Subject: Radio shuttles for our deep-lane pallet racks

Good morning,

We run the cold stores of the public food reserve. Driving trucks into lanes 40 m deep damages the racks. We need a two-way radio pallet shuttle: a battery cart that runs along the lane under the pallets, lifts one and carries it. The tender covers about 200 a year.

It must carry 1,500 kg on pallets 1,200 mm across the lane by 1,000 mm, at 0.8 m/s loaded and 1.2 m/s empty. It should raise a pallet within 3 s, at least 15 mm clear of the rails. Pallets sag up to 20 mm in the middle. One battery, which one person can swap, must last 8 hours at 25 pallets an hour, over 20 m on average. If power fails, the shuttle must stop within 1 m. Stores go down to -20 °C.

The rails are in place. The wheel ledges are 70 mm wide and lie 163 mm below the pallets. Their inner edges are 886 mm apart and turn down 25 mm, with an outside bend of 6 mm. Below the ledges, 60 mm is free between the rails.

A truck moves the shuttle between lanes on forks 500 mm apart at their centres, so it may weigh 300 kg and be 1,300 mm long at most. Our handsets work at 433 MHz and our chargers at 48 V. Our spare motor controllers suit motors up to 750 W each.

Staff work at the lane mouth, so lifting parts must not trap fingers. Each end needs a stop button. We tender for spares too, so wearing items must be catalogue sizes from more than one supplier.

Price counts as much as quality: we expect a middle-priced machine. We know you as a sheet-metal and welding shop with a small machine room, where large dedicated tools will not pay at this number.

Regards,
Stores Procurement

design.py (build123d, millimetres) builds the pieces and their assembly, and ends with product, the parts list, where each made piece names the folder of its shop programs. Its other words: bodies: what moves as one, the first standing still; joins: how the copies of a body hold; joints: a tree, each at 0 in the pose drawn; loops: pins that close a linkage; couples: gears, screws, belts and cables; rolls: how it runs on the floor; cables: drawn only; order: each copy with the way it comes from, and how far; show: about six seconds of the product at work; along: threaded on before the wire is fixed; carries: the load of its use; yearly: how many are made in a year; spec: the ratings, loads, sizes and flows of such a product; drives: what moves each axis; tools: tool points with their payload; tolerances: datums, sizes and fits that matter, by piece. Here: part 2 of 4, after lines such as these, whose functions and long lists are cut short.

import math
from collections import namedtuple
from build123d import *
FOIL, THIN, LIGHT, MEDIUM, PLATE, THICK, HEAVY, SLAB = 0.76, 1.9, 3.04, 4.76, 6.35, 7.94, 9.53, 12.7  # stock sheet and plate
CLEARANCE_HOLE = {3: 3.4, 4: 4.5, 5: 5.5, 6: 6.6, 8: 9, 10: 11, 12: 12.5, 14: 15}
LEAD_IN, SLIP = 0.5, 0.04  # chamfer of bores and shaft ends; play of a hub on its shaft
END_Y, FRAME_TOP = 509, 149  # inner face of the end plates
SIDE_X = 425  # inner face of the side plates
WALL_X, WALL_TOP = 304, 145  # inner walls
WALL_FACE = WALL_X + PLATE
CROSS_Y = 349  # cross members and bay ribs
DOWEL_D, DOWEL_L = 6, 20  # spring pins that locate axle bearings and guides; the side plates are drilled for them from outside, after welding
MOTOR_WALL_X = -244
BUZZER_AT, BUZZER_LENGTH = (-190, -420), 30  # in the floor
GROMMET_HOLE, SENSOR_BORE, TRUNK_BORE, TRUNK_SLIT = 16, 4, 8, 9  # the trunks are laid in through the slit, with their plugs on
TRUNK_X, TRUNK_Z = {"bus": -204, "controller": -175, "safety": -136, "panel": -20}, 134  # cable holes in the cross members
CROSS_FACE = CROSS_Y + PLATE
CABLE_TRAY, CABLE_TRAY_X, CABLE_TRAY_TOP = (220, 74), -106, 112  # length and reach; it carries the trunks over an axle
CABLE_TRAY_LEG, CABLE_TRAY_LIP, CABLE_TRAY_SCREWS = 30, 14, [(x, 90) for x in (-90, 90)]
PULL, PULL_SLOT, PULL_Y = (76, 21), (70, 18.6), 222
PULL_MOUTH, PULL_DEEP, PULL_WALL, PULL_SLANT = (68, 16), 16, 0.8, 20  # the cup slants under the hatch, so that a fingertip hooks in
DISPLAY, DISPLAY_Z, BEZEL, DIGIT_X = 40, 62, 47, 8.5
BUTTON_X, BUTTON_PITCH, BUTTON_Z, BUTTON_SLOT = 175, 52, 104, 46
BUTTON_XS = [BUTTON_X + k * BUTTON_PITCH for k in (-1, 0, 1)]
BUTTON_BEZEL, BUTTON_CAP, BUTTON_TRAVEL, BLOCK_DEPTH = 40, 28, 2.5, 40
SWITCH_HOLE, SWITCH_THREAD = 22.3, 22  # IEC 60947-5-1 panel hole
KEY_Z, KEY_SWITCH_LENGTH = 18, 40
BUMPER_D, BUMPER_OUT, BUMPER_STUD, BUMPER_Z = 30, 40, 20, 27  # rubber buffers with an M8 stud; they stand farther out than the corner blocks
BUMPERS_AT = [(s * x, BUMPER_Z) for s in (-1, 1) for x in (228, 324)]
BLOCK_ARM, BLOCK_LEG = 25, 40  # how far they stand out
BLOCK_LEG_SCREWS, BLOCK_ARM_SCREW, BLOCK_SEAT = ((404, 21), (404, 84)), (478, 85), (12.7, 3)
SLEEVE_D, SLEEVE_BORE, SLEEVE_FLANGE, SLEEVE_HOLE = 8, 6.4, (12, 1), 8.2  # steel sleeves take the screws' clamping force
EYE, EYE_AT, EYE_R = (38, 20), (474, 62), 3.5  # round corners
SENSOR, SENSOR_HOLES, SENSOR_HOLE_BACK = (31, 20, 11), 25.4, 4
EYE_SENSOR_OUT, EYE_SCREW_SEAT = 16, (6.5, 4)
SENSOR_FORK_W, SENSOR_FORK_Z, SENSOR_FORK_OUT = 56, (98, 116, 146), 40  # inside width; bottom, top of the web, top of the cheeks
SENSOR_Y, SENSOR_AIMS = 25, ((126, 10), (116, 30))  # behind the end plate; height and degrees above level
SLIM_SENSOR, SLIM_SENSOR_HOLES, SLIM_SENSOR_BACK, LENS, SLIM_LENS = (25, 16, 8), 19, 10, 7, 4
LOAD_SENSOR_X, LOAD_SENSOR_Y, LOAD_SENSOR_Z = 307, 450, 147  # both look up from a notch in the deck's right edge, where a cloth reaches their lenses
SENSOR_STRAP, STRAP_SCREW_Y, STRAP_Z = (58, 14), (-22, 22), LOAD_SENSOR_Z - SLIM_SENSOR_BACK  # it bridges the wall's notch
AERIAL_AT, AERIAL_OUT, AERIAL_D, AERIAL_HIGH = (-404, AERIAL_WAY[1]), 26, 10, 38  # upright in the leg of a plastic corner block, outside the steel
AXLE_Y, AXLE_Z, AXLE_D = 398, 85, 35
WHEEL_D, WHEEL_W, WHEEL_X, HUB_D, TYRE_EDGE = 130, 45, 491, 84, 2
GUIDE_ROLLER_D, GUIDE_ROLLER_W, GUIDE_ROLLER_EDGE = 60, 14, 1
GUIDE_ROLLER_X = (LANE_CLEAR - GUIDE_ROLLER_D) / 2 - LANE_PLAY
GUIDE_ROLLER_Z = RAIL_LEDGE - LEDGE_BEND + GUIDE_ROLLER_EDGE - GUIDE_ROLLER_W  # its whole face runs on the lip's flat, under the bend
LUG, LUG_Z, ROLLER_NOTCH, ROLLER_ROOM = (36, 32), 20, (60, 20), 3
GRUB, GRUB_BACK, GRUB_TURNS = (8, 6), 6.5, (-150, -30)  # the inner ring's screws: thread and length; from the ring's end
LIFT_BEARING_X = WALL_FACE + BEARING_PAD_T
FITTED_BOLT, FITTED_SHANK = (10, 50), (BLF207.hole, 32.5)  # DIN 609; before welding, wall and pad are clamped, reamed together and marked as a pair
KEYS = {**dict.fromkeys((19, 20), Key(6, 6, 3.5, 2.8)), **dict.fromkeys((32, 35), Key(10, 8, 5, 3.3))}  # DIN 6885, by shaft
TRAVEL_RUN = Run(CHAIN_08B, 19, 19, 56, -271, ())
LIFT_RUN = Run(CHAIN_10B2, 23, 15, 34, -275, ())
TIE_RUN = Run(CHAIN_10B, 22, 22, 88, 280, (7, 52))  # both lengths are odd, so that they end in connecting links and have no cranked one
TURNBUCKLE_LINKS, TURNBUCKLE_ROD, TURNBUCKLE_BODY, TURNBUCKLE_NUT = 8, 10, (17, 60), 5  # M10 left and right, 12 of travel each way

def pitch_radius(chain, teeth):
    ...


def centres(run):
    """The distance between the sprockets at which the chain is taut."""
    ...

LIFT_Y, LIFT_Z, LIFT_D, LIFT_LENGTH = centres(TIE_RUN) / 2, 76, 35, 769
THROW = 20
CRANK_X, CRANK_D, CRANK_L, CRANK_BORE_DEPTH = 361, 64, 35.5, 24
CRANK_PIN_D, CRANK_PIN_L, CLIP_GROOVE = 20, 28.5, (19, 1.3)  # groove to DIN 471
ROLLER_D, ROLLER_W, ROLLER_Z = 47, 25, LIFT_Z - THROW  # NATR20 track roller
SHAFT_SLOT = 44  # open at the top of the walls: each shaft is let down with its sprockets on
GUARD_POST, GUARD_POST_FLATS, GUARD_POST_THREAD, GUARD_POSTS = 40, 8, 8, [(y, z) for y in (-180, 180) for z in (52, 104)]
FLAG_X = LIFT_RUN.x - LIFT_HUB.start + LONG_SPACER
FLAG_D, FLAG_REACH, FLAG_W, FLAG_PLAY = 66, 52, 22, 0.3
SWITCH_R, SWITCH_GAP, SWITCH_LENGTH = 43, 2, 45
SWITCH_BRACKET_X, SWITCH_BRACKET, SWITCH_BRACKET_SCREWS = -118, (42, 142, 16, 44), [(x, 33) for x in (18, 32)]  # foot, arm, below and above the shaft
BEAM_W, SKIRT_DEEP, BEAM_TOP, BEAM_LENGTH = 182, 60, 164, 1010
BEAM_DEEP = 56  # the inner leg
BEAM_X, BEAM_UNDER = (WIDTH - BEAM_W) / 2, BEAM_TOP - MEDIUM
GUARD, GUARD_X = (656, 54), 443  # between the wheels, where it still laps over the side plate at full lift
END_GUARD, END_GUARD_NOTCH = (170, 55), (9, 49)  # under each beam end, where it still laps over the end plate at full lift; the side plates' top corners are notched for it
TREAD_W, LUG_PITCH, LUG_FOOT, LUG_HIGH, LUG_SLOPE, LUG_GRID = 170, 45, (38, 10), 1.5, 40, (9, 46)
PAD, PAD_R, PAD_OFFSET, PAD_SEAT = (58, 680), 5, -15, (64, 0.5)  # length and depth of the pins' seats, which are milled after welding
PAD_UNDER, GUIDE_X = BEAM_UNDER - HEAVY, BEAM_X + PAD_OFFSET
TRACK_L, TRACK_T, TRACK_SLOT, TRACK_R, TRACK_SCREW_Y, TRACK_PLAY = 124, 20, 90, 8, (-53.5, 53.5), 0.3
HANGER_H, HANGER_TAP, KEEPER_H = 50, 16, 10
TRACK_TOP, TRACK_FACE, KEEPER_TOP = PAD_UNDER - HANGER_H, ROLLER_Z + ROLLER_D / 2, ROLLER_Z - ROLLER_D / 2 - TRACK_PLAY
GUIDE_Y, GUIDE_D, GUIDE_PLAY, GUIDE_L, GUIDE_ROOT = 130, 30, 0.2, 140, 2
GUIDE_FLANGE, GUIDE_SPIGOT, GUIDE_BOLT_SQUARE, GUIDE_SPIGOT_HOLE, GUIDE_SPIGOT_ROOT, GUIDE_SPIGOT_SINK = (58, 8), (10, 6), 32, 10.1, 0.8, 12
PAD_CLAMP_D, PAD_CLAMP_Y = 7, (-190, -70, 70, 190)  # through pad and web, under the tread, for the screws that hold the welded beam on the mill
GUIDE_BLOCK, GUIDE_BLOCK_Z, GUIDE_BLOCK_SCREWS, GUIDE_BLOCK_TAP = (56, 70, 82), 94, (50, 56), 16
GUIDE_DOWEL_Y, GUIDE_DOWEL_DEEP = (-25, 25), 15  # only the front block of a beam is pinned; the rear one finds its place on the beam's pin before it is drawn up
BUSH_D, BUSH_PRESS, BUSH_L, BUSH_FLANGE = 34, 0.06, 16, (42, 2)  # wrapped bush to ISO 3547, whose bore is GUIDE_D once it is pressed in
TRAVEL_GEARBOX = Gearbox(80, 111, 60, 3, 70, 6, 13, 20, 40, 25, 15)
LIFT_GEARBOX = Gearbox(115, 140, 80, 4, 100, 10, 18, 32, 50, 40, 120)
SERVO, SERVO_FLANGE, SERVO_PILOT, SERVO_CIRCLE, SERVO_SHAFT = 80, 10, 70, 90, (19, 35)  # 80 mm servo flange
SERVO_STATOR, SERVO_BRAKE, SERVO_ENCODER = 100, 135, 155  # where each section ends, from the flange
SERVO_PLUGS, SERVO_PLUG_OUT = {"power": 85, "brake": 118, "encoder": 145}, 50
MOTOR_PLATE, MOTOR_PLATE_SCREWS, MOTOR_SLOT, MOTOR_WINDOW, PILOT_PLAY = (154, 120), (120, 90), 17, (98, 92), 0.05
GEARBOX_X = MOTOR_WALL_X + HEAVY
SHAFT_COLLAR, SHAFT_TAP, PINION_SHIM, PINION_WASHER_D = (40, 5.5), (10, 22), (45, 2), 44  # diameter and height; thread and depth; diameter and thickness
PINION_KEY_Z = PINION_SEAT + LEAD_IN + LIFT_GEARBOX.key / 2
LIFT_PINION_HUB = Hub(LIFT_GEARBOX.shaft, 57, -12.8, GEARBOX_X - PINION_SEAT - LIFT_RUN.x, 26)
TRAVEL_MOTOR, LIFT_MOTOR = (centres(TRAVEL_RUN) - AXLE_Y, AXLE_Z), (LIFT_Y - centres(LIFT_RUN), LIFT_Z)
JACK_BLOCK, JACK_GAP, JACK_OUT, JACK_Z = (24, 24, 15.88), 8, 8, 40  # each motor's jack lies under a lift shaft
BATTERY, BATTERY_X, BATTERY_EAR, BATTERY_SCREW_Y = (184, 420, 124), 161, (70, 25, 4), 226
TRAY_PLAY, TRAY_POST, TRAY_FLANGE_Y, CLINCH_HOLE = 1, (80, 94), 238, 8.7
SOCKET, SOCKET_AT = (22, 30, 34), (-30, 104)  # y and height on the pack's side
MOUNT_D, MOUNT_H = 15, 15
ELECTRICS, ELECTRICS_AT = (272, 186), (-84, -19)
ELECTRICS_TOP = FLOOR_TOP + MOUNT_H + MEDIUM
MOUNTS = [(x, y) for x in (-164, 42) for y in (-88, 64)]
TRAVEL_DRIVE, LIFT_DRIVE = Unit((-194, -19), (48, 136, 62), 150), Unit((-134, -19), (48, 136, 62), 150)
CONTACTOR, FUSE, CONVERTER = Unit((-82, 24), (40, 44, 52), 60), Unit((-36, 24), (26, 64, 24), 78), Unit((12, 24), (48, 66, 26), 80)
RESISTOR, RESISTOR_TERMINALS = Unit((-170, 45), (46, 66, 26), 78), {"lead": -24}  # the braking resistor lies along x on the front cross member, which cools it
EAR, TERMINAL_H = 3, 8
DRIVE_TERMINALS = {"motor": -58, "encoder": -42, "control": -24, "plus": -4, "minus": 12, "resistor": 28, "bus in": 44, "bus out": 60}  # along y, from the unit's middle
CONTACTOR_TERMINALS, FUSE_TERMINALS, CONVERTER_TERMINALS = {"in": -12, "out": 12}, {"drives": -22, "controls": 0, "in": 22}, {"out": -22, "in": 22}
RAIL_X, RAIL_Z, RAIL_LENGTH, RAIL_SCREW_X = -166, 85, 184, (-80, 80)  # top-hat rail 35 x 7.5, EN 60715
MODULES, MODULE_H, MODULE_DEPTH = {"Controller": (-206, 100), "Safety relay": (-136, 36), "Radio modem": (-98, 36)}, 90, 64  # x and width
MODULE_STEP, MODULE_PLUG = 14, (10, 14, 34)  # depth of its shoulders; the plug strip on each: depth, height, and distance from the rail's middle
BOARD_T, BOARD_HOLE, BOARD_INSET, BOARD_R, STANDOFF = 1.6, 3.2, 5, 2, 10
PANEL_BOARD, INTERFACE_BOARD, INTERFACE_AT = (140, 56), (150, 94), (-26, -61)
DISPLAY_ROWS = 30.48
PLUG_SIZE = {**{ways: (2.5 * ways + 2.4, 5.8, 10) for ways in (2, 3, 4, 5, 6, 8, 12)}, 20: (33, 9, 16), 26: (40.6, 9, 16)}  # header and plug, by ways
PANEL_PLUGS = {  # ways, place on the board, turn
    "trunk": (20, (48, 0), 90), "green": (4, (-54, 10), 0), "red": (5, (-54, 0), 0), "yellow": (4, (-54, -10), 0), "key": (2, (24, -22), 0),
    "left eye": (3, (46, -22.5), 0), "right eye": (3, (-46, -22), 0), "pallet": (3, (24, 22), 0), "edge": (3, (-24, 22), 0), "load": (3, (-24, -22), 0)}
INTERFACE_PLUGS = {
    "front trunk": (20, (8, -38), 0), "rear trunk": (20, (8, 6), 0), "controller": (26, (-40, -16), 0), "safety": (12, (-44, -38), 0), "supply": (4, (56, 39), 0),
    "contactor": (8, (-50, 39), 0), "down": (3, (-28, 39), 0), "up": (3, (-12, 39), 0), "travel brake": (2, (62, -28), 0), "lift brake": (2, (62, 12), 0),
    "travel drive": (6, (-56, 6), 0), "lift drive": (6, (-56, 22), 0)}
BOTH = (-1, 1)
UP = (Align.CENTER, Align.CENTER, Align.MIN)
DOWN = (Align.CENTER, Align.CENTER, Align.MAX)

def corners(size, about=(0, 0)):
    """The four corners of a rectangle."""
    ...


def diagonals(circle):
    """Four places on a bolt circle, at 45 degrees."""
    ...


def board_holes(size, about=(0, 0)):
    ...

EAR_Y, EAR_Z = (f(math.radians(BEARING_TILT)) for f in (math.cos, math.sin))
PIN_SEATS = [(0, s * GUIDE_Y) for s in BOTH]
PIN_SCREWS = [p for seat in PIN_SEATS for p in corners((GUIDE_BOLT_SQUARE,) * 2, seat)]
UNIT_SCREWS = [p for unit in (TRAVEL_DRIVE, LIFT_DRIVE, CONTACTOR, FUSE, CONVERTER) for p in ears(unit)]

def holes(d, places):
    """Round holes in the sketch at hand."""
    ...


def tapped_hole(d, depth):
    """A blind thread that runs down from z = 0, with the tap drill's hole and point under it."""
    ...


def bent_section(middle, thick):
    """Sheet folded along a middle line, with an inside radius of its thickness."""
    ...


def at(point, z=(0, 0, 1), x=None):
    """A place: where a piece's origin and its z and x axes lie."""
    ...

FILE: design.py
def make_lift_flag():
    with BuildPart() as flag:
        with BuildSketch() as outline:
            Circle(FLAG_D / 2)
            Rectangle(FLAG_REACH, FLAG_W, align=(Align.MAX, Align.CENTER))
            fillet(outline.vertices().group_by(Axis.X)[0], 3)
            holes(LIFT_D + FLAG_PLAY, [(0, 0)])
            Rectangle(KEYS[LIFT_D].wide + FLAG_PLAY, LIFT_D / 2 + KEYS[LIFT_D].in_hub, align=(Align.CENTER, Align.MIN), mode=Mode.SUBTRACT)
        extrude(amount=SLAB)
        with Locations(at((0, FLAG_D / 2, SLAB / 2), (0, 1, 0))):  # set screw
            Cylinder(3, FLAG_D / 2, align=DOWN, mode=Mode.SUBTRACT)
    return flag.part


def make_switch_bracket():
    """The foot lies on the cross member, at y = 0; the arm reaches along -y and straddles the lift shaft."""
    foot, arm, below, above = SWITCH_BRACKET
    shaft_y = LIFT_Y - CROSS_Y
    with BuildPart() as bracket:
        with BuildSketch(Plane.XY.offset(-below)):
            add(bent_section([(foot, -LIGHT / 2), (LIGHT / 2, -LIGHT / 2), (LIGHT / 2, -arm)], LIGHT))
        extrude(amount=below + above)
        with BuildSketch(Plane.YZ):
            with Locations((shaft_y, -below)):
                SlotCenterToCenter(2 * below, SHAFT_SLOT, rotation=90)
            with Locations(*[(shaft_y + s * SWITCH_R, 0) for s in BOTH]):
                Circle(CLEARANCE_HOLE[12] / 2)
        extrude(amount=LIGHT, mode=Mode.SUBTRACT)
        with Locations(*[at((x, 0, z), (0, 1, 0)) for x, z in SWITCH_BRACKET_SCREWS]):
            Hole(CLEARANCE_HOLE[5] / 2, LIGHT)
    return bracket.part


def make_lifting_beam():
    """A channel with its top on z = 0; the outer leg, at +x, is the skirt over the wheels."""
    half, top = (BEAM_W - MEDIUM) / 2, -MEDIUM / 2
    with BuildPart() as beam:
        with BuildSketch(Plane.XZ):
            add(bent_section([(-half, -BEAM_DEEP), (-half, top), (half, top), (half, -SKIRT_DEEP)], MEDIUM))
        extrude(amount=BEAM_LENGTH / 2, both=True)
        with Locations(*[(PAD_OFFSET, y) for y in PAD_CLAMP_Y]):
            Hole(PAD_CLAMP_D / 2, MEDIUM)
    return beam.part


def make_crank_guard():
    """Hangs from a beam and shuts the gap beside the cranks."""
    with BuildPart() as guard:
        with BuildSketch() as outline:
            Rectangle(*GUARD, align=(Align.CENTER, Align.MAX))
            fillet(outline.vertices().group_by(Axis.Y)[0], 6)
        extrude(amount=THIN)
    return guard.part


def make_end_guard():
    """Hangs under a beam's end and keeps fingers out from under it."""
    with BuildPart() as guard:
        with BuildSketch() as outline:
            Rectangle(*END_GUARD, align=(Align.CENTER, Align.MAX))
            fillet(outline.vertices().group_by(Axis.Y)[-1], 6)  # clear of the beam's bends
        extrude(amount=THIN)
    return guard.part


def tread_lugs():
    """Place and angle of each lug: the two directions alternate like the squares of a chessboard."""
    columns, rows = LUG_GRID
    return [((i - (columns - 1) / 2) * LUG_PITCH / 2, (j - (rows - 1) / 2) * LUG_PITCH / 2, 45 if i % 2 == 0 else -45) for i in range(columns) for j in range(rows) if (i + j) % 2 == 0]


def make_tread_lug():
    """Shaped like a lentil: what two cones share."""
    radius = (LUG_FOOT[0] ** 2 + LUG_FOOT[1] ** 2) / (4 * LUG_FOOT[1])
    with BuildPart() as lug:
        for s, mode in zip(BOTH, (Mode.ADD, Mode.INTERSECT)):
            with Locations((0, s * (radius - LUG_FOOT[1] / 2))):
                Cone(radius, radius - LUG_HIGH / math.tan(math.radians(LUG_SLOPE)), LUG_HIGH, align=UP, mode=mode)
    return lug.part


def make_tread():
    """Cut from bought tread plate, which is flat underneath."""
    lug = make_tread_lug()
    with BuildPart() as tread:
        Box(TREAD_W, BEAM_LENGTH, LIGHT, align=UP)
        with Locations(*[Location((x, y, LIGHT), angle) for x, y, angle in tread_lugs()]):
            add(lug)
        Box(TREAD_W, BEAM_LENGTH, 2 * LIGHT, align=UP, mode=Mode.INTERSECT)
    return tread.part


def make_pad_blank():
    with BuildPart() as blank:
        with BuildSketch():
            RectangleRounded(*PAD, PAD_R)
            holes(PAD_CLAMP_D, [(0, y) for y in PAD_CLAMP_Y])
        extrude(amount=HEAVY)
    return blank.part


def make_beam_pad():
    with BuildPart() as pad:
        add(make_pad_blank())
        with Locations(*PIN_SCREWS):
            Hole(3)  # M6, right through
        with Locations(*PIN_SEATS):
            Box(PAD[0], *PAD_SEAT, align=UP, mode=Mode.SUBTRACT)
        with Locations(*[at((x, y, PAD_SEAT[1]), (0, 0, -1)) for x, y in PIN_SEATS]):
            CounterSinkHole(GUIDE_SPIGOT_HOLE / 2, GUIDE_SPIGOT_SINK / 2, counter_sink_angle=90)
    return pad.part


def make_hanger():
    with BuildPart() as hanger:
        Box(TRACK_T, TRACK_L, HANGER_H, align=UP)
        with Locations(*[at((0, y, 0), (0, 0, -1)) for y in TRACK_SCREW_Y]):
            add(tapped_hole(8, HANGER_TAP), mode=Mode.SUBTRACT)
    return hanger.part


def make_cam_track():
    """A bridge over the crank's roller; its feet are on z = 0."""
    with BuildPart() as track:
        with BuildSketch(Plane.YZ):
            Rectangle(TRACK_L, TRACK_TOP - KEEPER_TOP, align=(Align.CENTER, Align.MIN))
            RectangleRounded(TRACK_SLOT, 2 * (TRACK_FACE - KEEPER_TOP), TRACK_R, mode=Mode.SUBTRACT)
        extrude(amount=TRACK_T / 2, both=True)
        with Locations(*[(0, y) for y in TRACK_SCREW_Y]):
            Hole(CLEARANCE_HOLE[8] / 2)
    return track.part


def make_keeper():
    with BuildPart() as keeper:
        Box(TRACK_T, TRACK_L, KEEPER_H, align=DOWN)
        with Locations(*[(0, y) for y in TRACK_SCREW_Y]):
            Hole(CLEARANCE_HOLE[8] / 2)
    return keeper.part


def make_guide_pin():
    """The flange's seat is on z = 0 and the pin hangs from it."""
    with BuildPart() as pin:
        Cylinder((GUIDE_D - GUIDE_PLAY) / 2, GUIDE_L, align=DOWN)
        Cylinder(GUIDE_FLANGE[0] / 2, GUIDE_FLANGE[1], align=DOWN)
        Cylinder(GUIDE_SPIGOT[0] / 2, GUIDE_SPIGOT[1], align=UP)
        rims = pin.edges().filter_by(GeomType.CIRCLE).group_by(Axis.Z)
        chamfer(rims[0] + rims[-1], 2 * LEAD_IN)
        for shoulder, root in ((-GUIDE_FLANGE[1], GUIDE_ROOT), (0, GUIDE_SPIGOT_ROOT)):
            fillet(pin.edges().filter_by(GeomType.CIRCLE).filter_by_position(Axis.Z, shoulder - 1, shoulder + 1).sort_by(SortBy.RADIUS)[0], root)
        with Locations(*corners((GUIDE_BOLT_SQUARE,) * 2)):
            Hole(CLEARANCE_HOLE[6] / 2)
    return pin.part


def make_guide_block():
    """The bore is the z axis; the face at +x lies on the side plate."""
    back = SIDE_X - GUIDE_X
    with BuildPart() as block:
        with Locations((back, 0, 0)):
            Box(*GUIDE_BLOCK, align=(Align.MAX, Align.CENTER, Align.CENTER))
        Hole(BUSH_D / 2)
        chamfer(block.edges().filter_by(GeomType.CIRCLE), LEAD_IN)
        with Locations(*[at((back, y, z), (1, 0, 0)) for y, z in corners(GUIDE_BLOCK_SCREWS)]):
            add(tapped_hole(8, GUIDE_BLOCK_TAP), mode=Mode.SUBTRACT)
        with Locations(*[at((back, y, 0), (1, 0, 0)) for y in GUIDE_DOWEL_Y]):
            Hole(DOWEL_D / 2, GUIDE_DOWEL_DEEP)
    return block.part


# ---------------------------------------------------------------- electrics


def make_electrical_plate():
    """Drawn where it lies in the cart"""
    with BuildPart() as plate:
        with BuildSketch():
            with Locations(ELECTRICS_AT):
                RectangleRounded(*ELECTRICS, 5)
            holes(CLEARANCE_HOLE[4], MOUNTS)
            holes(4, UNIT_SCREWS)
            holes(3, board_holes(INTERFACE_BOARD, INTERFACE_AT))
        extrude(amount=MEDIUM)
    return plate.part


def make_cable_tray():
    """Its leg lies on a cross member, at y = 0; it reaches along -y over the axle and turns down behind it"""
    (length, reach), top = CABLE_TRAY, CABLE_TRAY_TOP - THIN / 2
    leg, lip = (-THIN / 2, CABLE_TRAY_TOP - CABLE_TRAY_LEG), (THIN / 2 - reach, CABLE_TRAY_TOP - CABLE_TRAY_LIP)
    with BuildPart() as tray:
        with BuildSketch(Plane.YZ):
            add(bent_section([leg, (leg[0], top), (lip[0], top), lip], THIN))
        extrude(amount=length / 2, both=True)
        with Locations(*[at((x, 0, z), (0, 1, 0)) for x, z in CABLE_TRAY_SCREWS]):
            Hole(CLEARANCE_HOLE[5] / 2, THIN)
    return tray.part


def bare_board(size):
    with BuildPart() as board:
        with BuildSketch():
            RectangleRounded(*size, BOARD_R)
            holes(BOARD_HOLE, board_holes(size))
        extrude(amount=BOARD_T)
    return board.part


def make_panel_board():
    return bare_board(PANEL_BOARD)


def make_interface_board():
    return bare_board(INTERFACE_BOARD)


# ---------------------------------------------------------------- bought: fasteners

CAP_HEAD = {3: (5.5, 2.5), 4: (7, 3), 5: (8.5, 4), 6: (10, 5), 8: (13, 6), 10: (16, 8)}  # diameter, key
BUTTON_HEAD = {3: (5.7, 1.65, 2), 4: (7.6, 2.2, 2.5), 5: (9.5, 2.75, 3), 6: (10.5, 3.3, 4), 10: (17.5, 5.5, 6)}  # diameter, height, key
HEXAGON = {8: (13, 5.3, 4), 10: (16, 6.4, 8.4), 12: (18, 7.5, 6), 14: (21, 8.8, 12.8)}  # across flats, height of the head and of the nut
WASHER = {8: (8.4, 16, 1.6)}
SENSOR_SPACER = (3.2, 6, LOAD_SENSOR_X - WALL_X)
NYLON_COLLAR = {10: (15, 3), 14: (19.7, 4.2)}
SUNK_HEAD, CLINCH_NUT = (17.92, 5), (11, 4, 0.9)
SHOULDER, SHOULDER_HEAD, SHOULDER_THREAD = (5, 6), (9, 4, 2.5), (4, 8)  # diameter and length; the head also has its key


def hexagon(flats, z, height, mode=Mode.ADD):
    """A hexagonal prism on, or a socket in, the part at hand."""
    with BuildSketch(Plane.XY.offset(z)) as shape:
        RegularPolygon(flats / 2, 6, major_radius=False)
    extrude(shape.sketch, amount=height, mode=mode)


def make_cap_screw(d, length):
    head, key = CAP_HEAD[d]
    with BuildPart() as screw:
        Cylinder(head / 2, d, align=UP)
        Cylinder(d / 2, length, align=DOWN)
        hexagon(key, d, -0.55 * d, Mode.SUBTRACT)
    return screw.part


def make_button_screw(d, length):
    head, high, key = BUTTON_HEAD[d]
    with BuildPart() as screw:
        with BuildSketch(Plane.XZ):
            with BuildLine():
                Polyline((0.65 * key, high), (0, high), (0, -length), (d / 2, -length), (d / 2, 0), (head / 2, 0), (head / 2, 0.15 * high))
                RadiusArc((head / 2, 0.15 * high), (0.65 * key, high), -0.6 * head)
            make_face()
        revolve(axis=Axis.Z)
        hexagon(key, high, -0.6 * high, Mode.SUBTRACT)
    return screw.part


def make_countersunk_screw(d, length):
    head, key = SUNK_HEAD
    with BuildPart() as screw:
        Cone(d / 2, head / 2, (head - d) / 2, align=DOWN)
        Cylinder(d / 2, length, align=DOWN)
        hexagon(key, 0, -0.4 * d, Mode.SUBTRACT)
    return screw.part


def make_shoulder_screw():
    """The shoulder seats on z = 0."""
    head, high, key = SHOULDER_HEAD
    with BuildPart() as screw:
        Cylinder(SHOULDER_THREAD[0] / 2, SHOULDER_THREAD[1], align=DOWN)
        Cylinder(SHOULDER[0] / 2, SHOULDER[1], align=UP)
        with Locations((0, 0, SHOULDER[1])):
            Cylinder(head / 2, high, align=UP)
        hexagon(key, SHOULDER[1] + high, -key, Mode.SUBTRACT)
    return screw.part


def make_set_screw(d, length):
    with BuildPart() as screw:
        Cylinder(d / 2, length, align=DOWN)
        chamfer(screw.edges().sort_by(Axis.Z)[0], 0.1 * d)
        hexagon(d / 2, 0, -d / 2, Mode.SUBTRACT)
    return screw.part


def make_bolt(d, length):
    with BuildPart() as bolt:
        Cylinder(d / 2, length, align=DOWN)
        hexagon(HEXAGON[d][0], 0, HEXAGON[d][1])
    return bolt.part


def make_fitted_bolt():
    with BuildPart() as bolt:
        add(make_bolt(*FITTED_BOLT))
        Cylinder(FITTED_SHANK[0] / 2, FITTED_SHANK[1], align=DOWN)
        chamfer(bolt.edges().filter_by(GeomType.CIRCLE).group_by(SortBy.RADIUS)[-1].sort_by(Axis.Z)[0], 0.4)
    return bolt.part


def make_nut(d):
    with BuildPart() as nut:
        hexagon(HEXAGON[d][0], 0, HEXAGON[d][2])
        Hole(d / 2)
    return nut.part


def make_lock_nut(d):
    with BuildPart() as nut:
        add(make_nut(d))
        with Locations((0, 0, HEXAGON[d][2])):
            Cylinder(NYLON_COLLAR[d][0] / 2, NYLON_COLLAR[d][1], align=UP)
        Hole(d / 2)
    return nut.part


def make_washer(bore, outside, thick):
    with BuildPart() as washer:
        Cylinder(outside / 2, thick, align=UP)
        Hole(bore / 2)
    return washer.part


def make_spring_pin(d, length):
    with BuildPart() as pin:
        Cylinder(d / 2, length, align=UP)
        chamfer(pin.edges().filter_by(GeomType.CIRCLE), d / 10)
        Hole(0.3 * d)
        Box(d / 10, d, length, align=(Align.CENTER, Align.MIN, Align.MIN), mode=Mode.SUBTRACT)
    return pin.part


def make_sleeve(depth):
    """For a corner block that is so deep."""
    with BuildPart() as sleeve:
        Cylinder(SLEEVE_D / 2, depth - BLOCK_SEAT[1] + SLEEVE_FLANGE[1], align=DOWN)
        Cylinder(SLEEVE_FLANGE[0] / 2, SLEEVE_FLANGE[1], align=DOWN)
        Hole(SLEEVE_BORE / 2)
    return sleeve.part


def make_key(shaft, length):
    with BuildPart() as key:
        with BuildSketch():
            SlotOverall(length, KEYS[shaft].wide)
        extrude(amount=KEYS[shaft].high)
    return key.part


def make_clinch_nut():
    with BuildPart() as nut:
        Cylinder(CLINCH_NUT[0] / 2, CLINCH_NUT[1], align=UP)
        Cylinder(CLINCH_HOLE / 2, CLINCH_NUT[2], align=DOWN)
        Hole(3)
    return nut.part


def make_thumb_screw():
    with BuildPart() as screw:
        Cylinder(6, 10, align=UP)
        with Locations((0, 0, 10)):
            Cylinder(12, 5, align=UP)
        Cylinder(3, 12, align=DOWN)
    return screw.part


def make_standoff():
    with BuildPart() as standoff:
        Cylinder(1.5, 6, align=DOWN)
        hexagon(5.5, 0, STANDOFF)
        with Locations((0, 0, STANDOFF)):
            Hole(1.5, 7)
    return standoff.part


def make_guard_post():
    with BuildPart() as post:
        Cylinder(2.5, GUARD_POST_THREAD, align=DOWN)
        hexagon(GUARD_POST_FLATS, 0, GUARD_POST)
        with Locations((0, 0, GUARD_POST)):
            Hole(2.5, GUARD_POST_THREAD + 2)
    return post.part


def make_circlip():
    inner = CLIP_GROOVE[0] / 2
    with BuildPart() as ring:
        with BuildSketch():
            with Locations((0, 0.5)):
                Circle(inner + 2.1)
            with Locations((0, -inner - 1)):
                RectangleRounded(11.6, 5, 1)  # the lugs
            Circle(inner, mode=Mode.SUBTRACT)
            Rectangle(3.6, 2 * inner, align=(Align.CENTER, Align.MAX), mode=Mode.SUBTRACT)
            holes(2, [(s * 3.8, -inner - 1.4) for s in BOTH])
        extrude(amount=1.2)
    return ring.part


def make_grommet(panel, bore):
    with BuildPart() as grommet:
        with Locations((0, 0, panel)):
            Cylinder(GROMMET_HOLE / 2 + 2.5, 2, align=UP)
        Cone(GROMMET_HOLE / 2 - 0.5, GROMMET_HOLE / 2 + 0.7, 2.5, align=DOWN)  # the lip that springs out behind the plate
        Cylinder(GROMMET_HOLE / 2, panel, align=UP)
        Hole(bore / 2)
    return grommet.part


def make_cable_clip(size, bore, middle):
    """The cable runs along x, with its middle so high."""
    foot, saddle, high = size
    with BuildPart() as clip:
        Box(foot, foot, 1.5, align=UP)
        Box(saddle, saddle, high, align=UP)
        with Locations((0, 0, middle)):
            Cylinder(bore / 2, foot, rotation=(0, 90, 0), mode=Mode.SUBTRACT)
    return clip.part


def make_rubber_mount():
    with BuildPart() as mount:
        Cylinder(MOUNT_D / 2, MOUNT_H, align=UP)
        with Locations((0, 0, 0), (0, 0, MOUNT_H)):
            Cylinder(2, 2 * 6.8, mode=Mode.SUBTRACT)
    return mount.part


def make_bumper():
    """A rubber buffer; its stud points to -z."""
    with BuildPart() as bumper:
        Cylinder(BUMPER_D / 2, BUMPER_OUT, align=UP)
        Cylinder(4, BUMPER_STUD, align=DOWN)
    return bumper.part


# ---------------------------------------------------------------- bought: bearings, chains and gearmotors


def make_bearing_housing(unit, dowels=(), nipple=False, free_hole=None):
    with BuildPart() as housing:
        with BuildSketch():
            ear = (unit.length - unit.bolts) / 2
            lean = (unit.width / 2 - ear) / (unit.bolts / 2)
            rise = math.sqrt(1 - lean**2)
            flank = [(unit.bolts / 2 + ear * lean, ear * rise), (unit.width / 2 * lean, unit.width / 2 * rise)]
            upper = flank + [(-x, y) for x, y in flank[::-1]]
            Polygon(*upper, *[(-x, -y) for x, y in upper], align=None)
            Circle(unit.width / 2)
            with GridLocations(unit.bolts, 0, 2, 1):
                Circle(ear)
                Circle(unit.hole / 2, mode=Mode.SUBTRACT)
            if dowels:
                holes(DOWEL_D, dowels)
            if free_hole:
                holes(free_hole, [(unit.bolts / 2, 0)])
        extrude(amount=unit.thick)
        with Locations((0, 0, unit.thick)):
            Cone(unit.width / 2 - 2, 0.46 * unit.width, unit.high - unit.thick, align=UP)
            with GridLocations(unit.bolts, 0, 2, 1):  # room for a socket at each nut
                Cylinder(1.1 * unit.hole, unit.high, align=UP, mode=Mode.SUBTRACT)
        if nipple:
            with Locations(Pos(0, 0, (unit.thick + unit.high) / 2 + 1) * Rot(0, 0, -50) * Rot(0, 90, 0)):
                Cylinder(3.5, unit.width / 2 + 4, align=UP)
                Cylinder(2.2, unit.width / 2 + 8, align=UP)
        with Locations((0, 0, unit.middle)):
            Cylinder(unit.seat / 2, unit.outer, mode=Mode.SUBTRACT)
        Hole(unit.seat / 2 - 2)
    return housing.part


def make_bearing_outer_ring(unit):
    with BuildPart() as ring:
        with Locations((0, 0, unit.middle)):
            Cylinder(unit.seat / 2, unit.outer)
        Hole(unit.rim / 2 + 0.05)
    return ring.part


def grub_seats(unit, radius):
    """Places in an inner ring that look outward."""
    return [Rot(0, 0, turn) * at((radius, 0, unit.start + unit.ring - GRUB_BACK), (1, 0, 0)) for turn in GRUB_TURNS]


def make_bearing_inner_ring(unit):
    with BuildPart() as ring:
        with Locations((0, 0, unit.start)):
            Cylinder(unit.rim / 2, unit.ring, align=UP)
        Hole(unit.bore / 2)
        with Locations(*grub_seats(unit, 0)):
            Cylinder(GRUB[0] / 2, unit.rim, align=UP, mode=Mode.SUBTRACT)
    return ring.part


def make_roller_inner_ring():
    with BuildPart() as ring:
        Cylinder(12.5, ROLLER_W, align=UP)
        with Locations((0, 0, 0), (0, 0, ROLLER_W - 2.5)):  # the side washers
            Cylinder(18, 2.5, align=UP)
        Hole(CRANK_PIN_D / 2)
    return ring.part


def make_roller_outer_ring():
    with BuildPart() as ring:
        with Locations((0, 0, ROLLER_W / 2)):
            Cylinder(ROLLER_D / 2, ROLLER_W - 1)
        with Locations((0, 0, 0), (0, 0, ROLLER_W)):
            Cylinder(18.3, 2 * 2.6, mode=Mode.SUBTRACT)
        Hole(12.55)
    return ring.part


def make_guide_stud():
    """Its shoulder is on z = 0, the thread points down and the roller is above."""
    neck = LUG_Z - GUIDE_ROLLER_Z - GUIDE_ROLLER_W
    with BuildPart() as stud:
        Cylinder(5, 12, align=DOWN)
        Cylinder(7, neck + GUIDE_ROLLER_W, align=UP)
        Cylinder(10, neck + 1.9, align=UP)
        with Locations((0, 0, neck + GUIDE_ROLLER_W)):
            Cylinder(10, 1.9, align=DOWN)
        hexagon(6, neck + GUIDE_ROLLER_W, -5, Mode.SUBTRACT)
    return stud.part


def make_guide_roller():
    neck = LUG_Z - GUIDE_ROLLER_Z - GUIDE_ROLLER_W
    with BuildPart() as roller:
        with Locations((0, 0, neck)):
            Cylinder(GUIDE_ROLLER_D / 2, GUIDE_ROLLER_W, align=UP)
        chamfer(roller.edges().filter_by(GeomType.CIRCLE), GUIDE_ROLLER_EDGE)
        with Locations((0, 0, neck), (0, 0, neck + GUIDE_ROLLER_W)):
            Cylinder(10.3, 2 * 2, mode=Mode.SUBTRACT)
        Hole(7.05)
    return roller.part

def make_bush():
    with BuildPart() as bush:
        Cylinder((BUSH_D + BUSH_PRESS) / 2, BUSH_L - BUSH_FLANGE[1], align=DOWN)
        Cylinder(BUSH_FLANGE[0] / 2, BUSH_FLANGE[1], align=UP)
        Hole(GUIDE_D / 2)
        rims = bush.edges().filter_by(GeomType.CIRCLE).group_by(Axis.Z)
        chamfer(rims[0] + rims[-1], 0.6)
    return bush.part


def make_sprocket(chain, teeth, hub):
    """It turns about z; the keyway, the set screw and a tooth gap point along +x."""
    pitch, key = pitch_radius(chain, teeth), KEYS[hub.bore]
    seat, flank, half = 0.505 * chain.roller, 0.12 * chain.roller * (teeth + 2), math.radians(70 - 45 / teeth)
    tips = pitch + 0.24 * chain.pitch
    end = Vector(pitch - seat * math.cos(half), seat * math.sin(half))
    centre = Vector(pitch - (seat + flank) * math.cos(half), (seat + flank) * math.sin(half))
    turn = math.atan2(centre.Y, centre.X) - math.acos((centre.length**2 + tips**2 - flank**2) / (2 * centre.length * tips))
    tip = Vector(tips * math.cos(turn), tips * math.sin(turn))
    with BuildPart() as sprocket:
        with BuildSketch(mode=Mode.PRIVATE) as wheel:
            with BuildLine():
                for k in range(teeth):
                    low_tip, low_end, root, high_end, high_tip = (Vector(p).rotate(Axis.Z, 360 * k / teeth) for p in ((tip.X, -tip.Y), (end.X, -end.Y), (pitch - seat, 0), end, tip))
                    RadiusArc(low_tip, low_end, -flank)
                    ThreePointArc(low_end, root, high_end)
                    RadiusArc(high_end, high_tip, -flank)
                    Line(high_tip, Vector(tip.X, -tip.Y).rotate(Axis.Z, 360 * (k + 1) / teeth))
            make_face()
        for row in chain.rows:
            extrude(wheel.sketch.moved(Pos(0, 0, row - chain.tooth / 2)), amount=chain.tooth, dir=(0, 0, 1))
        with Locations((0, 0, hub.start)):
            Cylinder(hub.d / 2, hub.end - hub.start, align=UP)
        Hole((hub.bore + SLIP) / 2)
        chamfer([edge for edge in sprocket.edges().filter_by(GeomType.CIRCLE) if edge.is_closed and edge.radius < hub.bore / 2 + 1], LEAD_IN)
        Box(hub.bore / 2 + key.in_hub, key.wide, 4 * hub.end, align=(Align.MIN, Align.CENTER, Align.CENTER), mode=Mode.SUBTRACT)
        with Locations(at((0, 0, hub.screw), (1, 0, 0))):
            Cylinder(3, hub.d, align=UP, mode=Mode.SUBTRACT)
    return sprocket.part


def chain_pins(run):
    """Each pin of a chain whose first sprocket is at the origin, with a pin on its crown, and whose second is toward +x."""
    first, second, distance = pitch_radius(run.chain, run.first), pitch_radius(run.chain, run.second), centres(run)
    slant = math.degrees(math.asin((first - second) / distance))
    straight, wrap = math.sqrt(distance**2 - (first - second) ** 2) / run.chain.pitch, run.second * (0.5 - slant / 180)
    pins = []
    for k in range(run.links):
        s = (k - run.first * slant / 360) % run.links
        if s < straight:
            pins.append(Vector(s * run.chain.pitch, first).rotate(Axis.Z, -slant))
        elif s < straight + wrap:
            pins.append(Vector(distance, 0) + Vector(0, second).rotate(Axis.Z, -slant - (s - straight) * 360 / run.second))
        elif s < 2 * straight + wrap:
            pins.append(Vector((2 * straight + wrap - s) * run.chain.pitch, -first).rotate(Axis.Z, slant))
        else:
            pins.append(Vector(0, -first).rotate(Axis.Z, slant - (s - 2 * straight - wrap) * 360 / run.first))
    return pins


def make_turnbuckle(chain):
    """Along x, between the eyes that two pins of the chain go through."""
    length, (flats, body) = TURNBUCKLE_LINKS * chain.pitch, TURNBUCKLE_BODY
    with BuildPart() as buckle:
        Cylinder(TURNBUCKLE_ROD / 2, length - chain.pitch, rotation=(0, 90, 0))
        with GridLocations(length - chain.pitch / 2, 0, 2, 1):
            Box(chain.pitch, chain.waist, chain.inner)
        for start, long in ((-body / 2, body), *[(s * (body / 2 + 0.5), s * TURNBUCKLE_NUT) for s in BOTH]):  # the body and its lock nuts
            with BuildSketch(Plane.YZ.offset(start)):
                RegularPolygon(flats / 2, 6, major_radius=False, rotation=30)
            extrude(amount=long)
    return buckle.part


def make_chain(run):
    chain, pins = run.chain, chain_pins(run)
    wide = chain.inner + 2 * chain.outer
    links = [(a, b) for k, (a, b) in enumerate(zip(pins, pins[1:] + pins[:1])) if not any(0 <= k - start < TURNBUCKLE_LINKS for start in run.turnbuckles)]
    joints = [a for a, _ in links] + [pins[start] for start in run.turnbuckles]
    with BuildPart() as loop:
        with BuildSketch(mode=Mode.PRIVATE) as plates:
            with Locations(*joints):
                Circle(chain.plate / 2)
            with Locations(*[Location((a + b) / 2, math.degrees(math.atan2(b.Y - a.Y, b.X - a.X))) for a, b in links]):
                Rectangle(chain.pitch, chain.waist)
        with BuildSketch(mode=Mode.PRIVATE) as rollers:
            with Locations(*joints):
                Circle(chain.roller / 2)
        faces = [chain.rows[0] - wide / 2, *(row + s * chain.inside / 2 for row in chain.rows for s in BOTH), chain.rows[-1] + wide / 2]
        for k, (low, high) in enumerate(zip(faces, faces[1:])):
            extrude((rollers if k % 2 else plates).sketch.moved(Pos(0, 0, low)), amount=high - low, dir=(0, 0, 1))
        with Locations(*joints):
            Cylinder(chain.pin / 2, chain.over_pins)
        for start in run.turnbuckles:
            with Locations((pins[start] + pins[start + TURNBUCKLE_LINKS]) / 2):
                add(make_turnbuckle(chain))
    return loop.part


def make_gearbox_housing(box, seal):
    """The output face is on z = 0 and the motor's flange on z = -length; the shaft's diameter in its seal is seal."""
    with BuildPart() as housing:
        Cylinder(box.d / 2, box.length, align=DOWN)
        with BuildSketch(Plane.XY.offset(-box.length)):
            RectangleRounded(SERVO, SERVO, 6)
        extrude(amount=30)
        Cylinder(box.pilot / 2, box.pilot_high, align=UP)
        Hole(seal / 2 + 0.05)
        with Locations((0, 0, -20)):  # the planet stages
            Cylinder(box.d / 3 + 0.5, box.length - 65, align=DOWN, mode=Mode.SUBTRACT)
        with Locations((0, 0, -box.length)):
            Cylinder(SERVO_PILOT / 2, 4, align=UP, mode=Mode.SUBTRACT)
            Cylinder(18.05, 45, align=UP, mode=Mode.SUBTRACT)
        with Locations(*diagonals(box.circle)):
            Hole(box.screw / 2, box.tap)
        with Locations(*[(x, y, -box.length) for x, y in diagonals(SERVO_CIRCLE)]):
            Cylinder(3, 14, align=UP, mode=Mode.SUBTRACT)
    return housing.part


def gearbox_shaft(box):
    with BuildPart() as shaft:
        with Locations((0, 0, -20.2)):
            Cylinder(box.d / 3, box.length - 85, align=DOWN)  # the planet carrier
            Cylinder(box.shaft / 2, box.shaft_length + 20.2, align=UP)
        chamfer(shaft.edges().sort_by(Axis.Z)[-1], LEAD_IN)
    return shaft.part


def make_travel_gearbox_output():
    box, key = TRAVEL_GEARBOX, KEYS[TRAVEL_GEARBOX.shaft]
    with BuildPart() as shaft:
        add(gearbox_shaft(box))
        with BuildSketch(Plane.YZ):
            with Locations((0, box.shaft_length - box.key / 2 - 3)):
                SlotOverall(box.key, key.wide, rotation=90)
        extrude(amount=box.shaft / 2 - key.in_shaft + key.high)
    return shaft.part


def make_lift_gearbox_output():
    box, key = LIFT_GEARBOX, KEYS[LIFT_GEARBOX.shaft]
    with BuildPart() as shaft:
        add(gearbox_shaft(box))
        with Locations((0, 0, -20.2)):
            Cylinder(SHAFT_COLLAR[0] / 2, SHAFT_COLLAR[1] + 20.2, align=UP)
        with BuildSketch(Plane.YZ.offset(box.shaft / 2 - key.in_shaft)):
            with Locations((0, PINION_KEY_Z)):
                SlotOverall(box.key, key.wide, rotation=90)
        extrude(amount=key.high, mode=Mode.SUBTRACT)
        with Locations((0, 0, box.shaft_length)):
            add(tapped_hole(*SHAFT_TAP), mode=Mode.SUBTRACT)
    return shaft.part


def make_gearbox_input():
    """Clamp hub and sun wheel; z = 0 is the motor's flange."""
    key = KEYS[SERVO_SHAFT[0]]
    with BuildPart() as hub:
        with Locations((0, 0, 6)):
            Cylinder(18, 40, align=UP)
        with Locations((0, 0, 45.2)):
            Cylinder(24, 19.3, align=UP)
        Cylinder(SERVO_SHAFT[0] / 2, SERVO_SHAFT[1] + 1, align=UP, mode=Mode.SUBTRACT)
        Box(SERVO_SHAFT[0] / 2 + key.in_hub, key.wide, SERVO_SHAFT[1] + 1, align=(Align.MIN, Align.CENTER, Align.MIN), mode=Mode.SUBTRACT)
    return hub.part


def servo_section(start, end, plug, plug_d):
    """A length of the servo's body, with the corners relieved for its screws and a plug on its side."""
    with BuildPart() as section:
        with BuildSketch(Plane.XY.offset(-start)):
            RectangleRounded(SERVO, SERVO, 6)
            with Locations(*corners((SERVO, SERVO))):
                RectangleRounded(30, 30, 6, mode=Mode.SUBTRACT)
        extrude(amount=start - end)
        with Locations(at((0, 0, -SERVO_PLUGS[plug]), (0, 1, 0))):
            Cylinder(plug_d / 2, SERVO_PLUG_OUT, align=UP)
    return section.part


def make_servo_stator():
    with BuildPart() as stator:
        with BuildSketch():
            RectangleRounded(SERVO, SERVO, 6)
            holes(CLEARANCE_HOLE[6], diagonals(SERVO_CIRCLE))
        extrude(amount=-SERVO_FLANGE)
        Cylinder(SERVO_PILOT / 2 - 0.02, 3, align=UP)
        add(servo_section(SERVO_FLANGE, SERVO_STATOR, "power", 18))
        Hole(SERVO_SHAFT[0] / 2 + 0.05)
        with Locations((0, 0, -20)):
            Cylinder(22.5, 65, align=DOWN, mode=Mode.SUBTRACT)
    return stator.part


def make_servo_brake():
    with BuildPart() as brake:
        add(servo_section(SERVO_STATOR, SERVO_BRAKE, "brake", 12))
        Hole(SERVO_SHAFT[0] / 2 + 0.05, SERVO_BRAKE)
    return brake.part


def make_servo_encoder():
    return servo_section(SERVO_BRAKE, SERVO_ENCODER, "encoder", 14)


def make_servo_rotor():
    d, length = SERVO_SHAFT
    with BuildPart() as rotor:
        with Locations((0, 0, length)):
            Cylinder(d / 2, length + SERVO_BRAKE - 1, align=DOWN)
        with Locations((0, 0, -20.2)):
            Cylinder(22, 64.6, align=DOWN)
        with BuildSketch(Plane.YZ):
            with Locations((0, length - 15)):
                SlotOverall(25, KEYS[d].wide, rotation=90)
        extrude(amount=d / 2 - KEYS[d].in_shaft + KEYS[d].high)
    return rotor.part


# ---------------------------------------------------------------- bought: controls


def make_hatch_pull():
    """The cup slants toward -y, and goes into the hatch that way."""
    (long, mouth), lean, flange = PULL_MOUTH, math.tan(math.radians(PULL_SLANT)), 1.5

    def slanted(wide, top, bottom):
        return [((z + THIN / 2) * lean + s * wide / 2, z) for s, z in ((-1, bottom), (1, bottom), (1, top), (-1, top))]

    end = long / 2 + PULL_WALL
    with BuildPart() as pull:
        with BuildSketch():
            RectangleRounded(*PULL, 1)
        extrude(amount=flange)
        with BuildSketch(Plane.YZ):
            Polygon(*slanted(mouth + 2 * PULL_WALL, 0, -PULL_DEEP), align=None)
        extrude(amount=end, both=True)
        with BuildSketch(Plane.XZ):  # the barbs
            Polygon((-end, -THIN - 3), (end, -THIN - 3), (end + 0.7, -THIN), (-end - 0.7, -THIN), align=None)
        extrude(amount=5, both=True)
        with BuildSketch(Plane.YZ):
            Polygon(*slanted(mouth, flange, PULL_WALL - PULL_DEEP), align=None)
        extrude(amount=long / 2, both=True, mode=Mode.SUBTRACT)
    return pull.part


def make_button_body():
    with BuildPart() as body:
        Cylinder(BUTTON_BEZEL / 2, 7, align=UP)
        fillet(body.edges().sort_by(Axis.Z)[-1], 2)
        Cylinder(SWITCH_THREAD / 2, PLATE + 12, align=DOWN)
        with Locations((0, 0, 7)):
            Hole(BUTTON_CAP / 2 + 0.1, 4 + BUTTON_TRAVEL)
    return body.part


def make_button_cap():
    with BuildPart() as cap:
        with Locations((0, 0, 3)):
            Cylinder(BUTTON_CAP / 2, 8, align=UP)
        fillet(cap.edges().sort_by(Axis.Z)[-1], 1.5)
    return cap.part


def make_contact_block():
    with BuildPart() as block:
        Cylinder(15, 8, align=UP)
        with BuildSketch(Plane.XY.offset(8)):
            RectangleRounded(30, 36, 2)
        extrude(amount=BLOCK_DEPTH - 8)
        Cylinder(SWITCH_THREAD / 2, 14, align=UP, mode=Mode.SUBTRACT)
    return block.part


def make_key_switch():
    with BuildPart() as switch:
        Cylinder(14, 4, align=UP)
        chamfer(switch.edges().sort_by(Axis.Z)[-1], 1)
        Cylinder(SWITCH_THREAD / 2, KEY_SWITCH_LENGTH, align=DOWN)
        with Locations((0, 0, 4)):
            Hole(8.05, 16)
    return switch.part


def make_switch_key():
    with BuildPart() as key:
        with Locations((0, 0, 4)):
            Cylinder(8, 16, align=DOWN)
            Cylinder(11, 4, align=UP)
            Cylinder(10, 34, align=UP)
        with BuildSketch(Plane.XZ):  # the grip
            Polygon((-10, 34), (10, 34), (17, 41), (17, 48), (11, 55), (-17, 55), (-17, 46), (-10, 44), align=None)
        extrude(amount=12, both=True)
        Cylinder(17, 2 * 55, mode=Mode.INTERSECT)
    return key.part


def make_buzzer():
    with BuildPart() as buzzer:
        Cylinder(14, 3, align=UP)
        Cylinder(SWITCH_THREAD / 2, BUZZER_LENGTH, align=DOWN)
        with Locations((0, 0, 3)):  # the sound hole
            Hole(2.5, 4)
    return buzzer.part


def make_panel_nut():
    with BuildPart() as nut:
        hexagon(26, 0, 4)
        Hole(SWITCH_THREAD / 2)
    return nut.part


def make_display():
    """Its pins end on z = 0, under the panel board; its face is flush with the end panel."""
    deep = STANDOFF + PLATE + THICK
    with BuildPart() as display:
        with Locations((0, 0, deep)):
            Box(DISPLAY, DISPLAY, 12, align=DOWN)
        with GridLocations(0, DISPLAY_ROWS, 1, 2):
            Box(20.3, 2.5, deep, align=UP)
    return display.part


def make_digit():
    with BuildPart() as digit:
        with BuildSketch():
            RectangleRounded(13, 25, 3)
            with GridLocations(0, 11.5, 1, 2):
                RectangleRounded(9, 9.5, 1.5, mode=Mode.SUBTRACT)
        extrude(amount=0.4)
    return digit.part


def make_sensor(size=SENSOR, apart=SENSOR_HOLES, back=SENSOR_HOLE_BACK, lens=LENS):
    """It lies on z = 0 and looks along -y from y = 0."""
    with BuildPart() as sensor:
        Box(*size, align=(Align.CENTER, Align.MIN, Align.MIN))
        chamfer(sensor.edges().filter_by(Axis.Z), 1)
        with Locations(*[(s * apart / 2, back) for s in BOTH]):
            Hole(1.5)
        with Locations(*[at((s * 5, 0, size[2] / 2), (0, -1, 0)) for s in BOTH]):  # sender and receiver
            Hole(lens / 2, 0.6)
    return sensor.part


def make_lift_switch():
    """An M12 barrel with its front nut set; the nut's back is on z = 0 and the sensing face at +z."""
    nose = SWITCH_BRACKET_X - FLAG_X - SLAB - SWITCH_GAP
    with BuildPart() as switch:
        with Locations((0, 0, nose)):
            Cylinder(6, SWITCH_LENGTH, align=DOWN)
        hexagon(17, 0, 4)
    return switch.part


def make_plug(ways):
    """A keyed header with its plug in it."""
    long, wide, high = PLUG_SIZE[ways]
    with BuildPart() as plug:
        Box(long, wide, 0.65 * high, align=UP)
        Box(long - 2, wide - 1.6, high, align=UP)
        Box(3.5, wide / 2, high, align=(Align.CENTER, Align.MIN, Align.MIN))
    return plug.part


def eared_box(unit, terminals, stud):
    """A unit on the electrical plate, with a terminal of diameter stud at each y."""
    with BuildPart() as box:
        with BuildSketch():
            RectangleRounded(min(unit.size[0], 26), unit.ears + 12, 3)
            holes(CLEARANCE_HOLE[4], [(0, s * unit.ears / 2) for s in BOTH])
        extrude(amount=EAR)
        with BuildSketch():
            RectangleRounded(*unit.size[:2], 3)
        extrude(amount=unit.size[2])
        with Locations(*[(0, y, unit.size[2]) for y in terminals.values()]):
            Cylinder(stud / 2, TERMINAL_H, align=UP)
    return box.part


def make_servo_drive():
    wide, long, high = TRAVEL_DRIVE.size
    with BuildPart() as drive:
        add(eared_box(TRAVEL_DRIVE, DRIVE_TERMINALS, 14))
        with Locations((-wide / 2, 0, 0)):  # cooling fins
            with GridLocations(0, 12, 1, 10):
                Box(24, 7, high, align=UP, mode=Mode.SUBTRACT)
    return drive.part


def make_contactor():
    return eared_box(CONTACTOR, CONTACTOR_TERMINALS, 12)


def make_fuse():
    return eared_box(FUSE, FUSE_TERMINALS, 12)


def make_converter():
    return eared_box(CONVERTER, CONVERTER_TERMINALS, 12)


def make_braking_resistor():
    return eared_box(RESISTOR, RESISTOR_TERMINALS, 8)


def make_top_hat_rail():
    with BuildPart() as rail:
        with BuildSketch(Plane.YZ):
            Polygon((-13.5, 0), (13.5, 0), (13.5, 6.5), (17.5, 6.5), (17.5, 7.5), (12.5, 7.5), (12.5, 1), (-12.5, 1), (-12.5, 7.5), (-17.5, 7.5), (-17.5, 6.5), (-13.5, 6.5), align=None)
        extrude(amount=RAIL_LENGTH / 2, both=True)
        with Locations(*[(x, 0) for x in RAIL_SCREW_X]):
            Hole(CLEARANCE_HOLE[5] / 2)
    return rail.part


def make_rail_module(name):
    """A stepped housing to DIN 43880, with two catches behind the rail's flanges and a plug strip on each shoulder."""
    wide, shoulder, (deep, high, out) = MODULES[name][1], MODULE_DEPTH - MODULE_STEP, MODULE_PLUG
    half = [(0, 7.5), (17.5, 7.5), (17.5, 6.5), (16.9, 6.5), (17.5, 4), (MODULE_H / 2, 4), (MODULE_H / 2, shoulder), (22.5, shoulder), (22.5, MODULE_DEPTH)]
    with BuildPart() as module:
        with BuildSketch(Plane.YZ):
            Polygon(*half[1:], *[(-y, z) for y, z in half[:0:-1]], align=None)
        extrude(amount=wide / 2, both=True)
        with Locations(*[(0, s * out, shoulder) for s in BOTH]):
            Box(wide - 6, high, deep, align=UP)
    return module.part


def make_aerial():
    """Its bulkhead thread points to -z, and its rod to +y."""
    with BuildPart() as aerial:
        with Locations(at((0, -AERIAL_D / 2, AERIAL_OUT), (0, 1, 0))):
            Cylinder(AERIAL_D / 2, AERIAL_HIGH + AERIAL_D / 2, align=UP)
        fillet(aerial.edges().filter_by(GeomType.CIRCLE).sort_by(Axis.Y)[-1], 3)
        Cylinder(4, AERIAL_OUT, align=UP)
        Cylinder(4, PLATE + 6, align=DOWN)
        hexagon(12, 0, 4)
    return aerial.part


def make_battery():
    wide, long, high = BATTERY
    with BuildPart() as pack:
        Box(*BATTERY, align=UP)
        fillet(pack.edges().filter_by(Axis.Z), 5)
        with BuildSketch(Plane.XY.offset(TRAY_POST[1] - THIN)):  # the ears
            RectangleRounded(BATTERY_EAR[0], long + 2 * BATTERY_EAR[1], 5)
            holes(CLEARANCE_HOLE[6], [(0, s * BATTERY_SCREW_Y) for s in BOTH])
        extrude(amount=BATTERY_EAR[2])
        with BuildSketch(Plane.XY.offset(high)):  # two handles, folded down
            with GridLocations(0, 240, 1, 2):
                RectangleRounded(120, 56, 14)
                RectangleRounded(104, 40, 6, mode=Mode.SUBTRACT)
        extrude(amount=8)
        with Locations((-(wide + SOCKET[0]) / 2, *SOCKET_AT)):
            Box(*SOCKET)
            Box(SOCKET[0] - 6, SOCKET[1] / 2, SOCKET[2] - 6, align=(Align.CENTER, Align.MIN, Align.CENTER), mode=Mode.SUBTRACT)
    return pack.part


def make_battery_plug():
    with BuildPart() as plug:
        Box(SOCKET[0] - 6, SOCKET[1] / 2, SOCKET[2] - 6, align=(Align.CENTER, Align.MIN, Align.CENTER))
        with Locations((0, SOCKET[1] / 2, 0)):
            Box(SOCKET[0] - 4, SOCKET[1], SOCKET[2], align=(Align.CENTER, Align.MIN, Align.CENTER))
    return plug.part


# ---------------------------------------------------------------- where each copy lies

FLIP, HOME = Rot(180, 0, 0), Location()
TURNS = (HOME, Rot(0, 0, 180))  # both ends are alike, and so are both sides
UPWARD = (0, 0, 1)
ENDS = [turn * at((0, -END_Y, 0), (0, -1, 0)) for turn in TURNS]  # x across, y up, z out through the end plate
QUARTERS = [(s, t) for t in BOTH for s in BOTH]  # front left, front right, rear left, rear right


def each(parents, *places):
    """Every place on every parent."""
    return [parent * place for parent in parents for place in places]


def on_face(points, z):
    """Places on a face at height z that looks up."""
    return [Pos(x, y, z) for x, y in points]


def under_face(points, z=0):
    """Places on a face at height z that looks down."""
    return [Pos(x, y, z) * FLIP for x, y in points]


def on_sides(x, points):
    """Places at (y, z) on the faces at -x and +x, looking outward."""
    return [at((s * x, y, z), (s, 0, 0)) for s in BOTH for y, z in points]


def pointing(place, way=UPWARD):
    """One of a place's own directions, in the cart."""
    return (place * Pos(way)).position - place.position


def second_sprocket(run):
    """On the chain's own axes, turned so that a tooth gap takes a roller."""
    pin = max(chain_pins(run), key=lambda point: point.X) - Vector(centres(run), 0)
    return Pos(centres(run), 0, 0) * Rot(0, 0, math.degrees(math.atan2(pin.Y, pin.X)))


WHEELS = [at((s * WHEEL_X, t * AXLE_Y, AXLE_Z), (s, 0, 0), UPWARD) for s, t in QUARTERS]
AXLE_BEARINGS = [at((s * SIDE_X, t * AXLE_Y, AXLE_Z), (-s, 0, 0), (0, s * EAR_Y, -s * t * EAR_Z)) for s, t in QUARTERS]
LIFT_BEARINGS = [at((s * LIFT_BEARING_X, t * LIFT_Y, LIFT_Z), (s, 0, 0), (0, -s, 0)) for s, t in QUARTERS]
BEARING_PADS = [at((s * WALL_FACE, t * LIFT_Y, LIFT_Z), (s, 0, 0), (0, s, 0)) for s, t in QUARTERS]
GUIDE_ROLLERS = [Pos(s * GUIDE_ROLLER_X, t * AXLE_Y, LUG_Z) * FLIP for s, t in QUARTERS]
CRANKS = [at((s * CRANK_X, t * LIFT_Y, LIFT_Z), (s, 0, 0), (0, 0, -1)) for s, t in QUARTERS]
CRANK_ROLLERS = each(CRANKS, Pos(THROW, 0, CRANK_L))
TRACKS = [Pos(s * BEAM_X, t * LIFT_Y, KEEPER_TOP) for s, t in QUARTERS]
GUIDE_PINS = [Pos(s * GUIDE_X, t * GUIDE_Y, PAD_UNDER + PAD_SEAT[1]) for s, t in QUARTERS]
GUIDE_BLOCKS = [Pos(s * GUIDE_X, t * GUIDE_Y, GUIDE_BLOCK_Z) * TURNS[s < 0] for s, t in QUARTERS]
BEAMS = [Pos(s * BEAM_X, 0, BEAM_TOP) * TURNS[s < 0] for s in BOTH]
DRIVE_AXLE, IDLE_AXLE = Pos(0, -AXLE_Y, AXLE_Z), Pos(0, AXLE_Y, AXLE_Z)
FRONT_SHAFT, REAR_SHAFT = Pos(0, -LIFT_Y, LIFT_Z), Pos(0, LIFT_Y, LIFT_Z)

TRAVEL_CHAIN = at((TRAVEL_RUN.x, -AXLE_Y, AXLE_Z), (1, 0, 0))
LIFT_CHAIN, TIE_CHAIN = (at((run.x, LIFT_Y, LIFT_Z), (-1, 0, 0), (0, -1, 0)) for run in (LIFT_RUN, TIE_RUN))
CROWN = Rot(0, 0, 90)
AXLE_SPROCKET, LIFT_SPROCKET = TRAVEL_CHAIN * CROWN, LIFT_CHAIN * CROWN
TIE_SPROCKETS = [TIE_CHAIN * Pos(centres(TIE_RUN), 0, 0) * CROWN, TIE_CHAIN * CROWN]
PINIONS = [TRAVEL_CHAIN * second_sprocket(TRAVEL_RUN), LIFT_CHAIN * second_sprocket(LIFT_RUN) * FLIP]
MOTORS, GEARBOXES = (TRAVEL_MOTOR, LIFT_MOTOR), (TRAVEL_GEARBOX, LIFT_GEARBOX)
MOTOR_PLATES = [at((MOTOR_WALL_X, *motor), (1, 0, 0)) for motor in MOTORS]
HOUSINGS = [at((GEARBOX_X, *motor), (-1, 0, 0)) for motor in MOTORS]
OUTPUTS = [at((GEARBOX_X, *motor), (-1, 0, 0), pointing(pinion, (1, 0, 0))) for motor, pinion in zip(MOTORS, PINIONS)]
PINION_END = PINIONS[1] * Pos(0, 0, LIFT_PINION_HUB.start) * FLIP
SERVOS = [at((GEARBOX_X + box.length, *motor), (-1, 0, 0), (0, 0, -t)) for motor, box, t in zip(MOTORS, GEARBOXES, BOTH)]
JACKS = [at((MOTOR_WALL_X, y + t * (MOTOR_PLATE[0] / 2 + JACK_GAP), JACK_Z), (0, t, 0)) for (y, _), t in zip(MOTORS, BOTH)]
FLAG, SWITCH_PLACE = at((FLAG_X, LIFT_Y, LIFT_Z), (1, 0, 0)), Pos(SWITCH_BRACKET_X, CROSS_Y, LIFT_Z)
LIFT_SWITCHES = [at((SWITCH_BRACKET_X, LIFT_Y + s * SWITCH_R, LIFT_Z), (-1, 0, 0)) for s in BOTH]
POSTS = [at((WALL_X, y, z), (-1, 0, 0)) for y, z in GUARD_POSTS]

PANEL_OUT = PLATE + THICK
GREEN, RED, YELLOW = (Pos(x, BUTTON_Z, PLATE) for x in BUTTON_XS)
BEHIND = Pos(0, 0, -PLATE) * FLIP
LEG_SEATS = each(ENDS, *on_face([(s * x, z) for s in BOTH for x, z in BLOCK_LEG_SCREWS], PLATE + BLOCK_LEG - BLOCK_SEAT[1] + SLEEVE_FLANGE[1]))
ARM_SEATS = each(ENDS, *on_face([(s * BLOCK_ARM_SCREW[0], BLOCK_ARM_SCREW[1]) for s in BOTH], PLATE + BLOCK_ARM - BLOCK_SEAT[1] + SLEEVE_FLANGE[1]))
BUMPERS = each(ENDS, *on_face(BUMPERS_AT, PANEL_OUT))
EYES = each(ENDS, *[at((s * EYE_AT[0], EYE_AT[1] - EYE[1] / 2, PLATE + EYE_SENSOR_OUT), (0, 1, 0)) for s in BOTH])
FORKS = each(TURNS, Pos(0, -END_Y, 0))
PALLET_SENSORS = each(FORKS, *[Pos(s * SENSOR_FORK_W / 2, SENSOR_Y, z) * Rot(-tilt, 0, 0) * Rot(0, -s * 90, 0) * Pos(0, -SENSOR[1] / 2, 0) for s, (z, tilt) in zip(BOTH, SENSOR_AIMS)])
LOAD_SENSORS = [at((LOAD_SENSOR_X, t * LOAD_SENSOR_Y, LOAD_SENSOR_Z), (1, 0, 0), (0, -1, 0)) for t in BOTH]
STRAPS = [at((WALL_X, t * LOAD_SENSOR_Y, STRAP_Z), (-1, 0, 0)) for t in BOTH]
SENSOR_TAPS, SLIM_SENSOR_TAPS = ([(s * apart / 2, back) for s in BOTH] for apart, back in ((SENSOR_HOLES, SENSOR_HOLE_BACK), (SLIM_SENSOR_HOLES, SLIM_SENSOR_BACK)))
CABLE_TRAYS = [Pos(CABLE_TRAY_X, t * CROSS_FACE, 0) * turn for t, turn in zip(BOTH, TURNS)]
TRUNK_WAYS = [(x, -1) for x in TRUNK_X.values()] + [(TRUNK_X["panel"], 1)]  # x, and toward which end
PANEL_BOARDS = each(ENDS, at((0, DISPLAY_Z, -STANDOFF), (0, 0, -1), (-1, 0, 0)))
INTERFACE = Pos(*INTERFACE_AT, ELECTRICS_TOP + STANDOFF)
BOARD_SCREWS = each(PANEL_BOARDS, *on_face(board_holes(PANEL_BOARD), BOARD_T)) + each([INTERFACE], *on_face(board_holes(INTERFACE_BOARD), BOARD_T))
PLUGS = {(board, name): (ways, place * Pos(*spot, BOARD_T) * Rot(0, 0, turn))
         for board, place, plugs in (("Panel board-1", PANEL_BOARDS[0], PANEL_PLUGS), ("Panel board-2", PANEL_BOARDS[1], PANEL_PLUGS), ("Interface board-1", INTERFACE, INTERFACE_PLUGS))
         for name, (ways, spot, turn) in plugs.items()}
RAIL = ENDS[0] * Pos(RAIL_X, RAIL_Z, 0) * FLIP
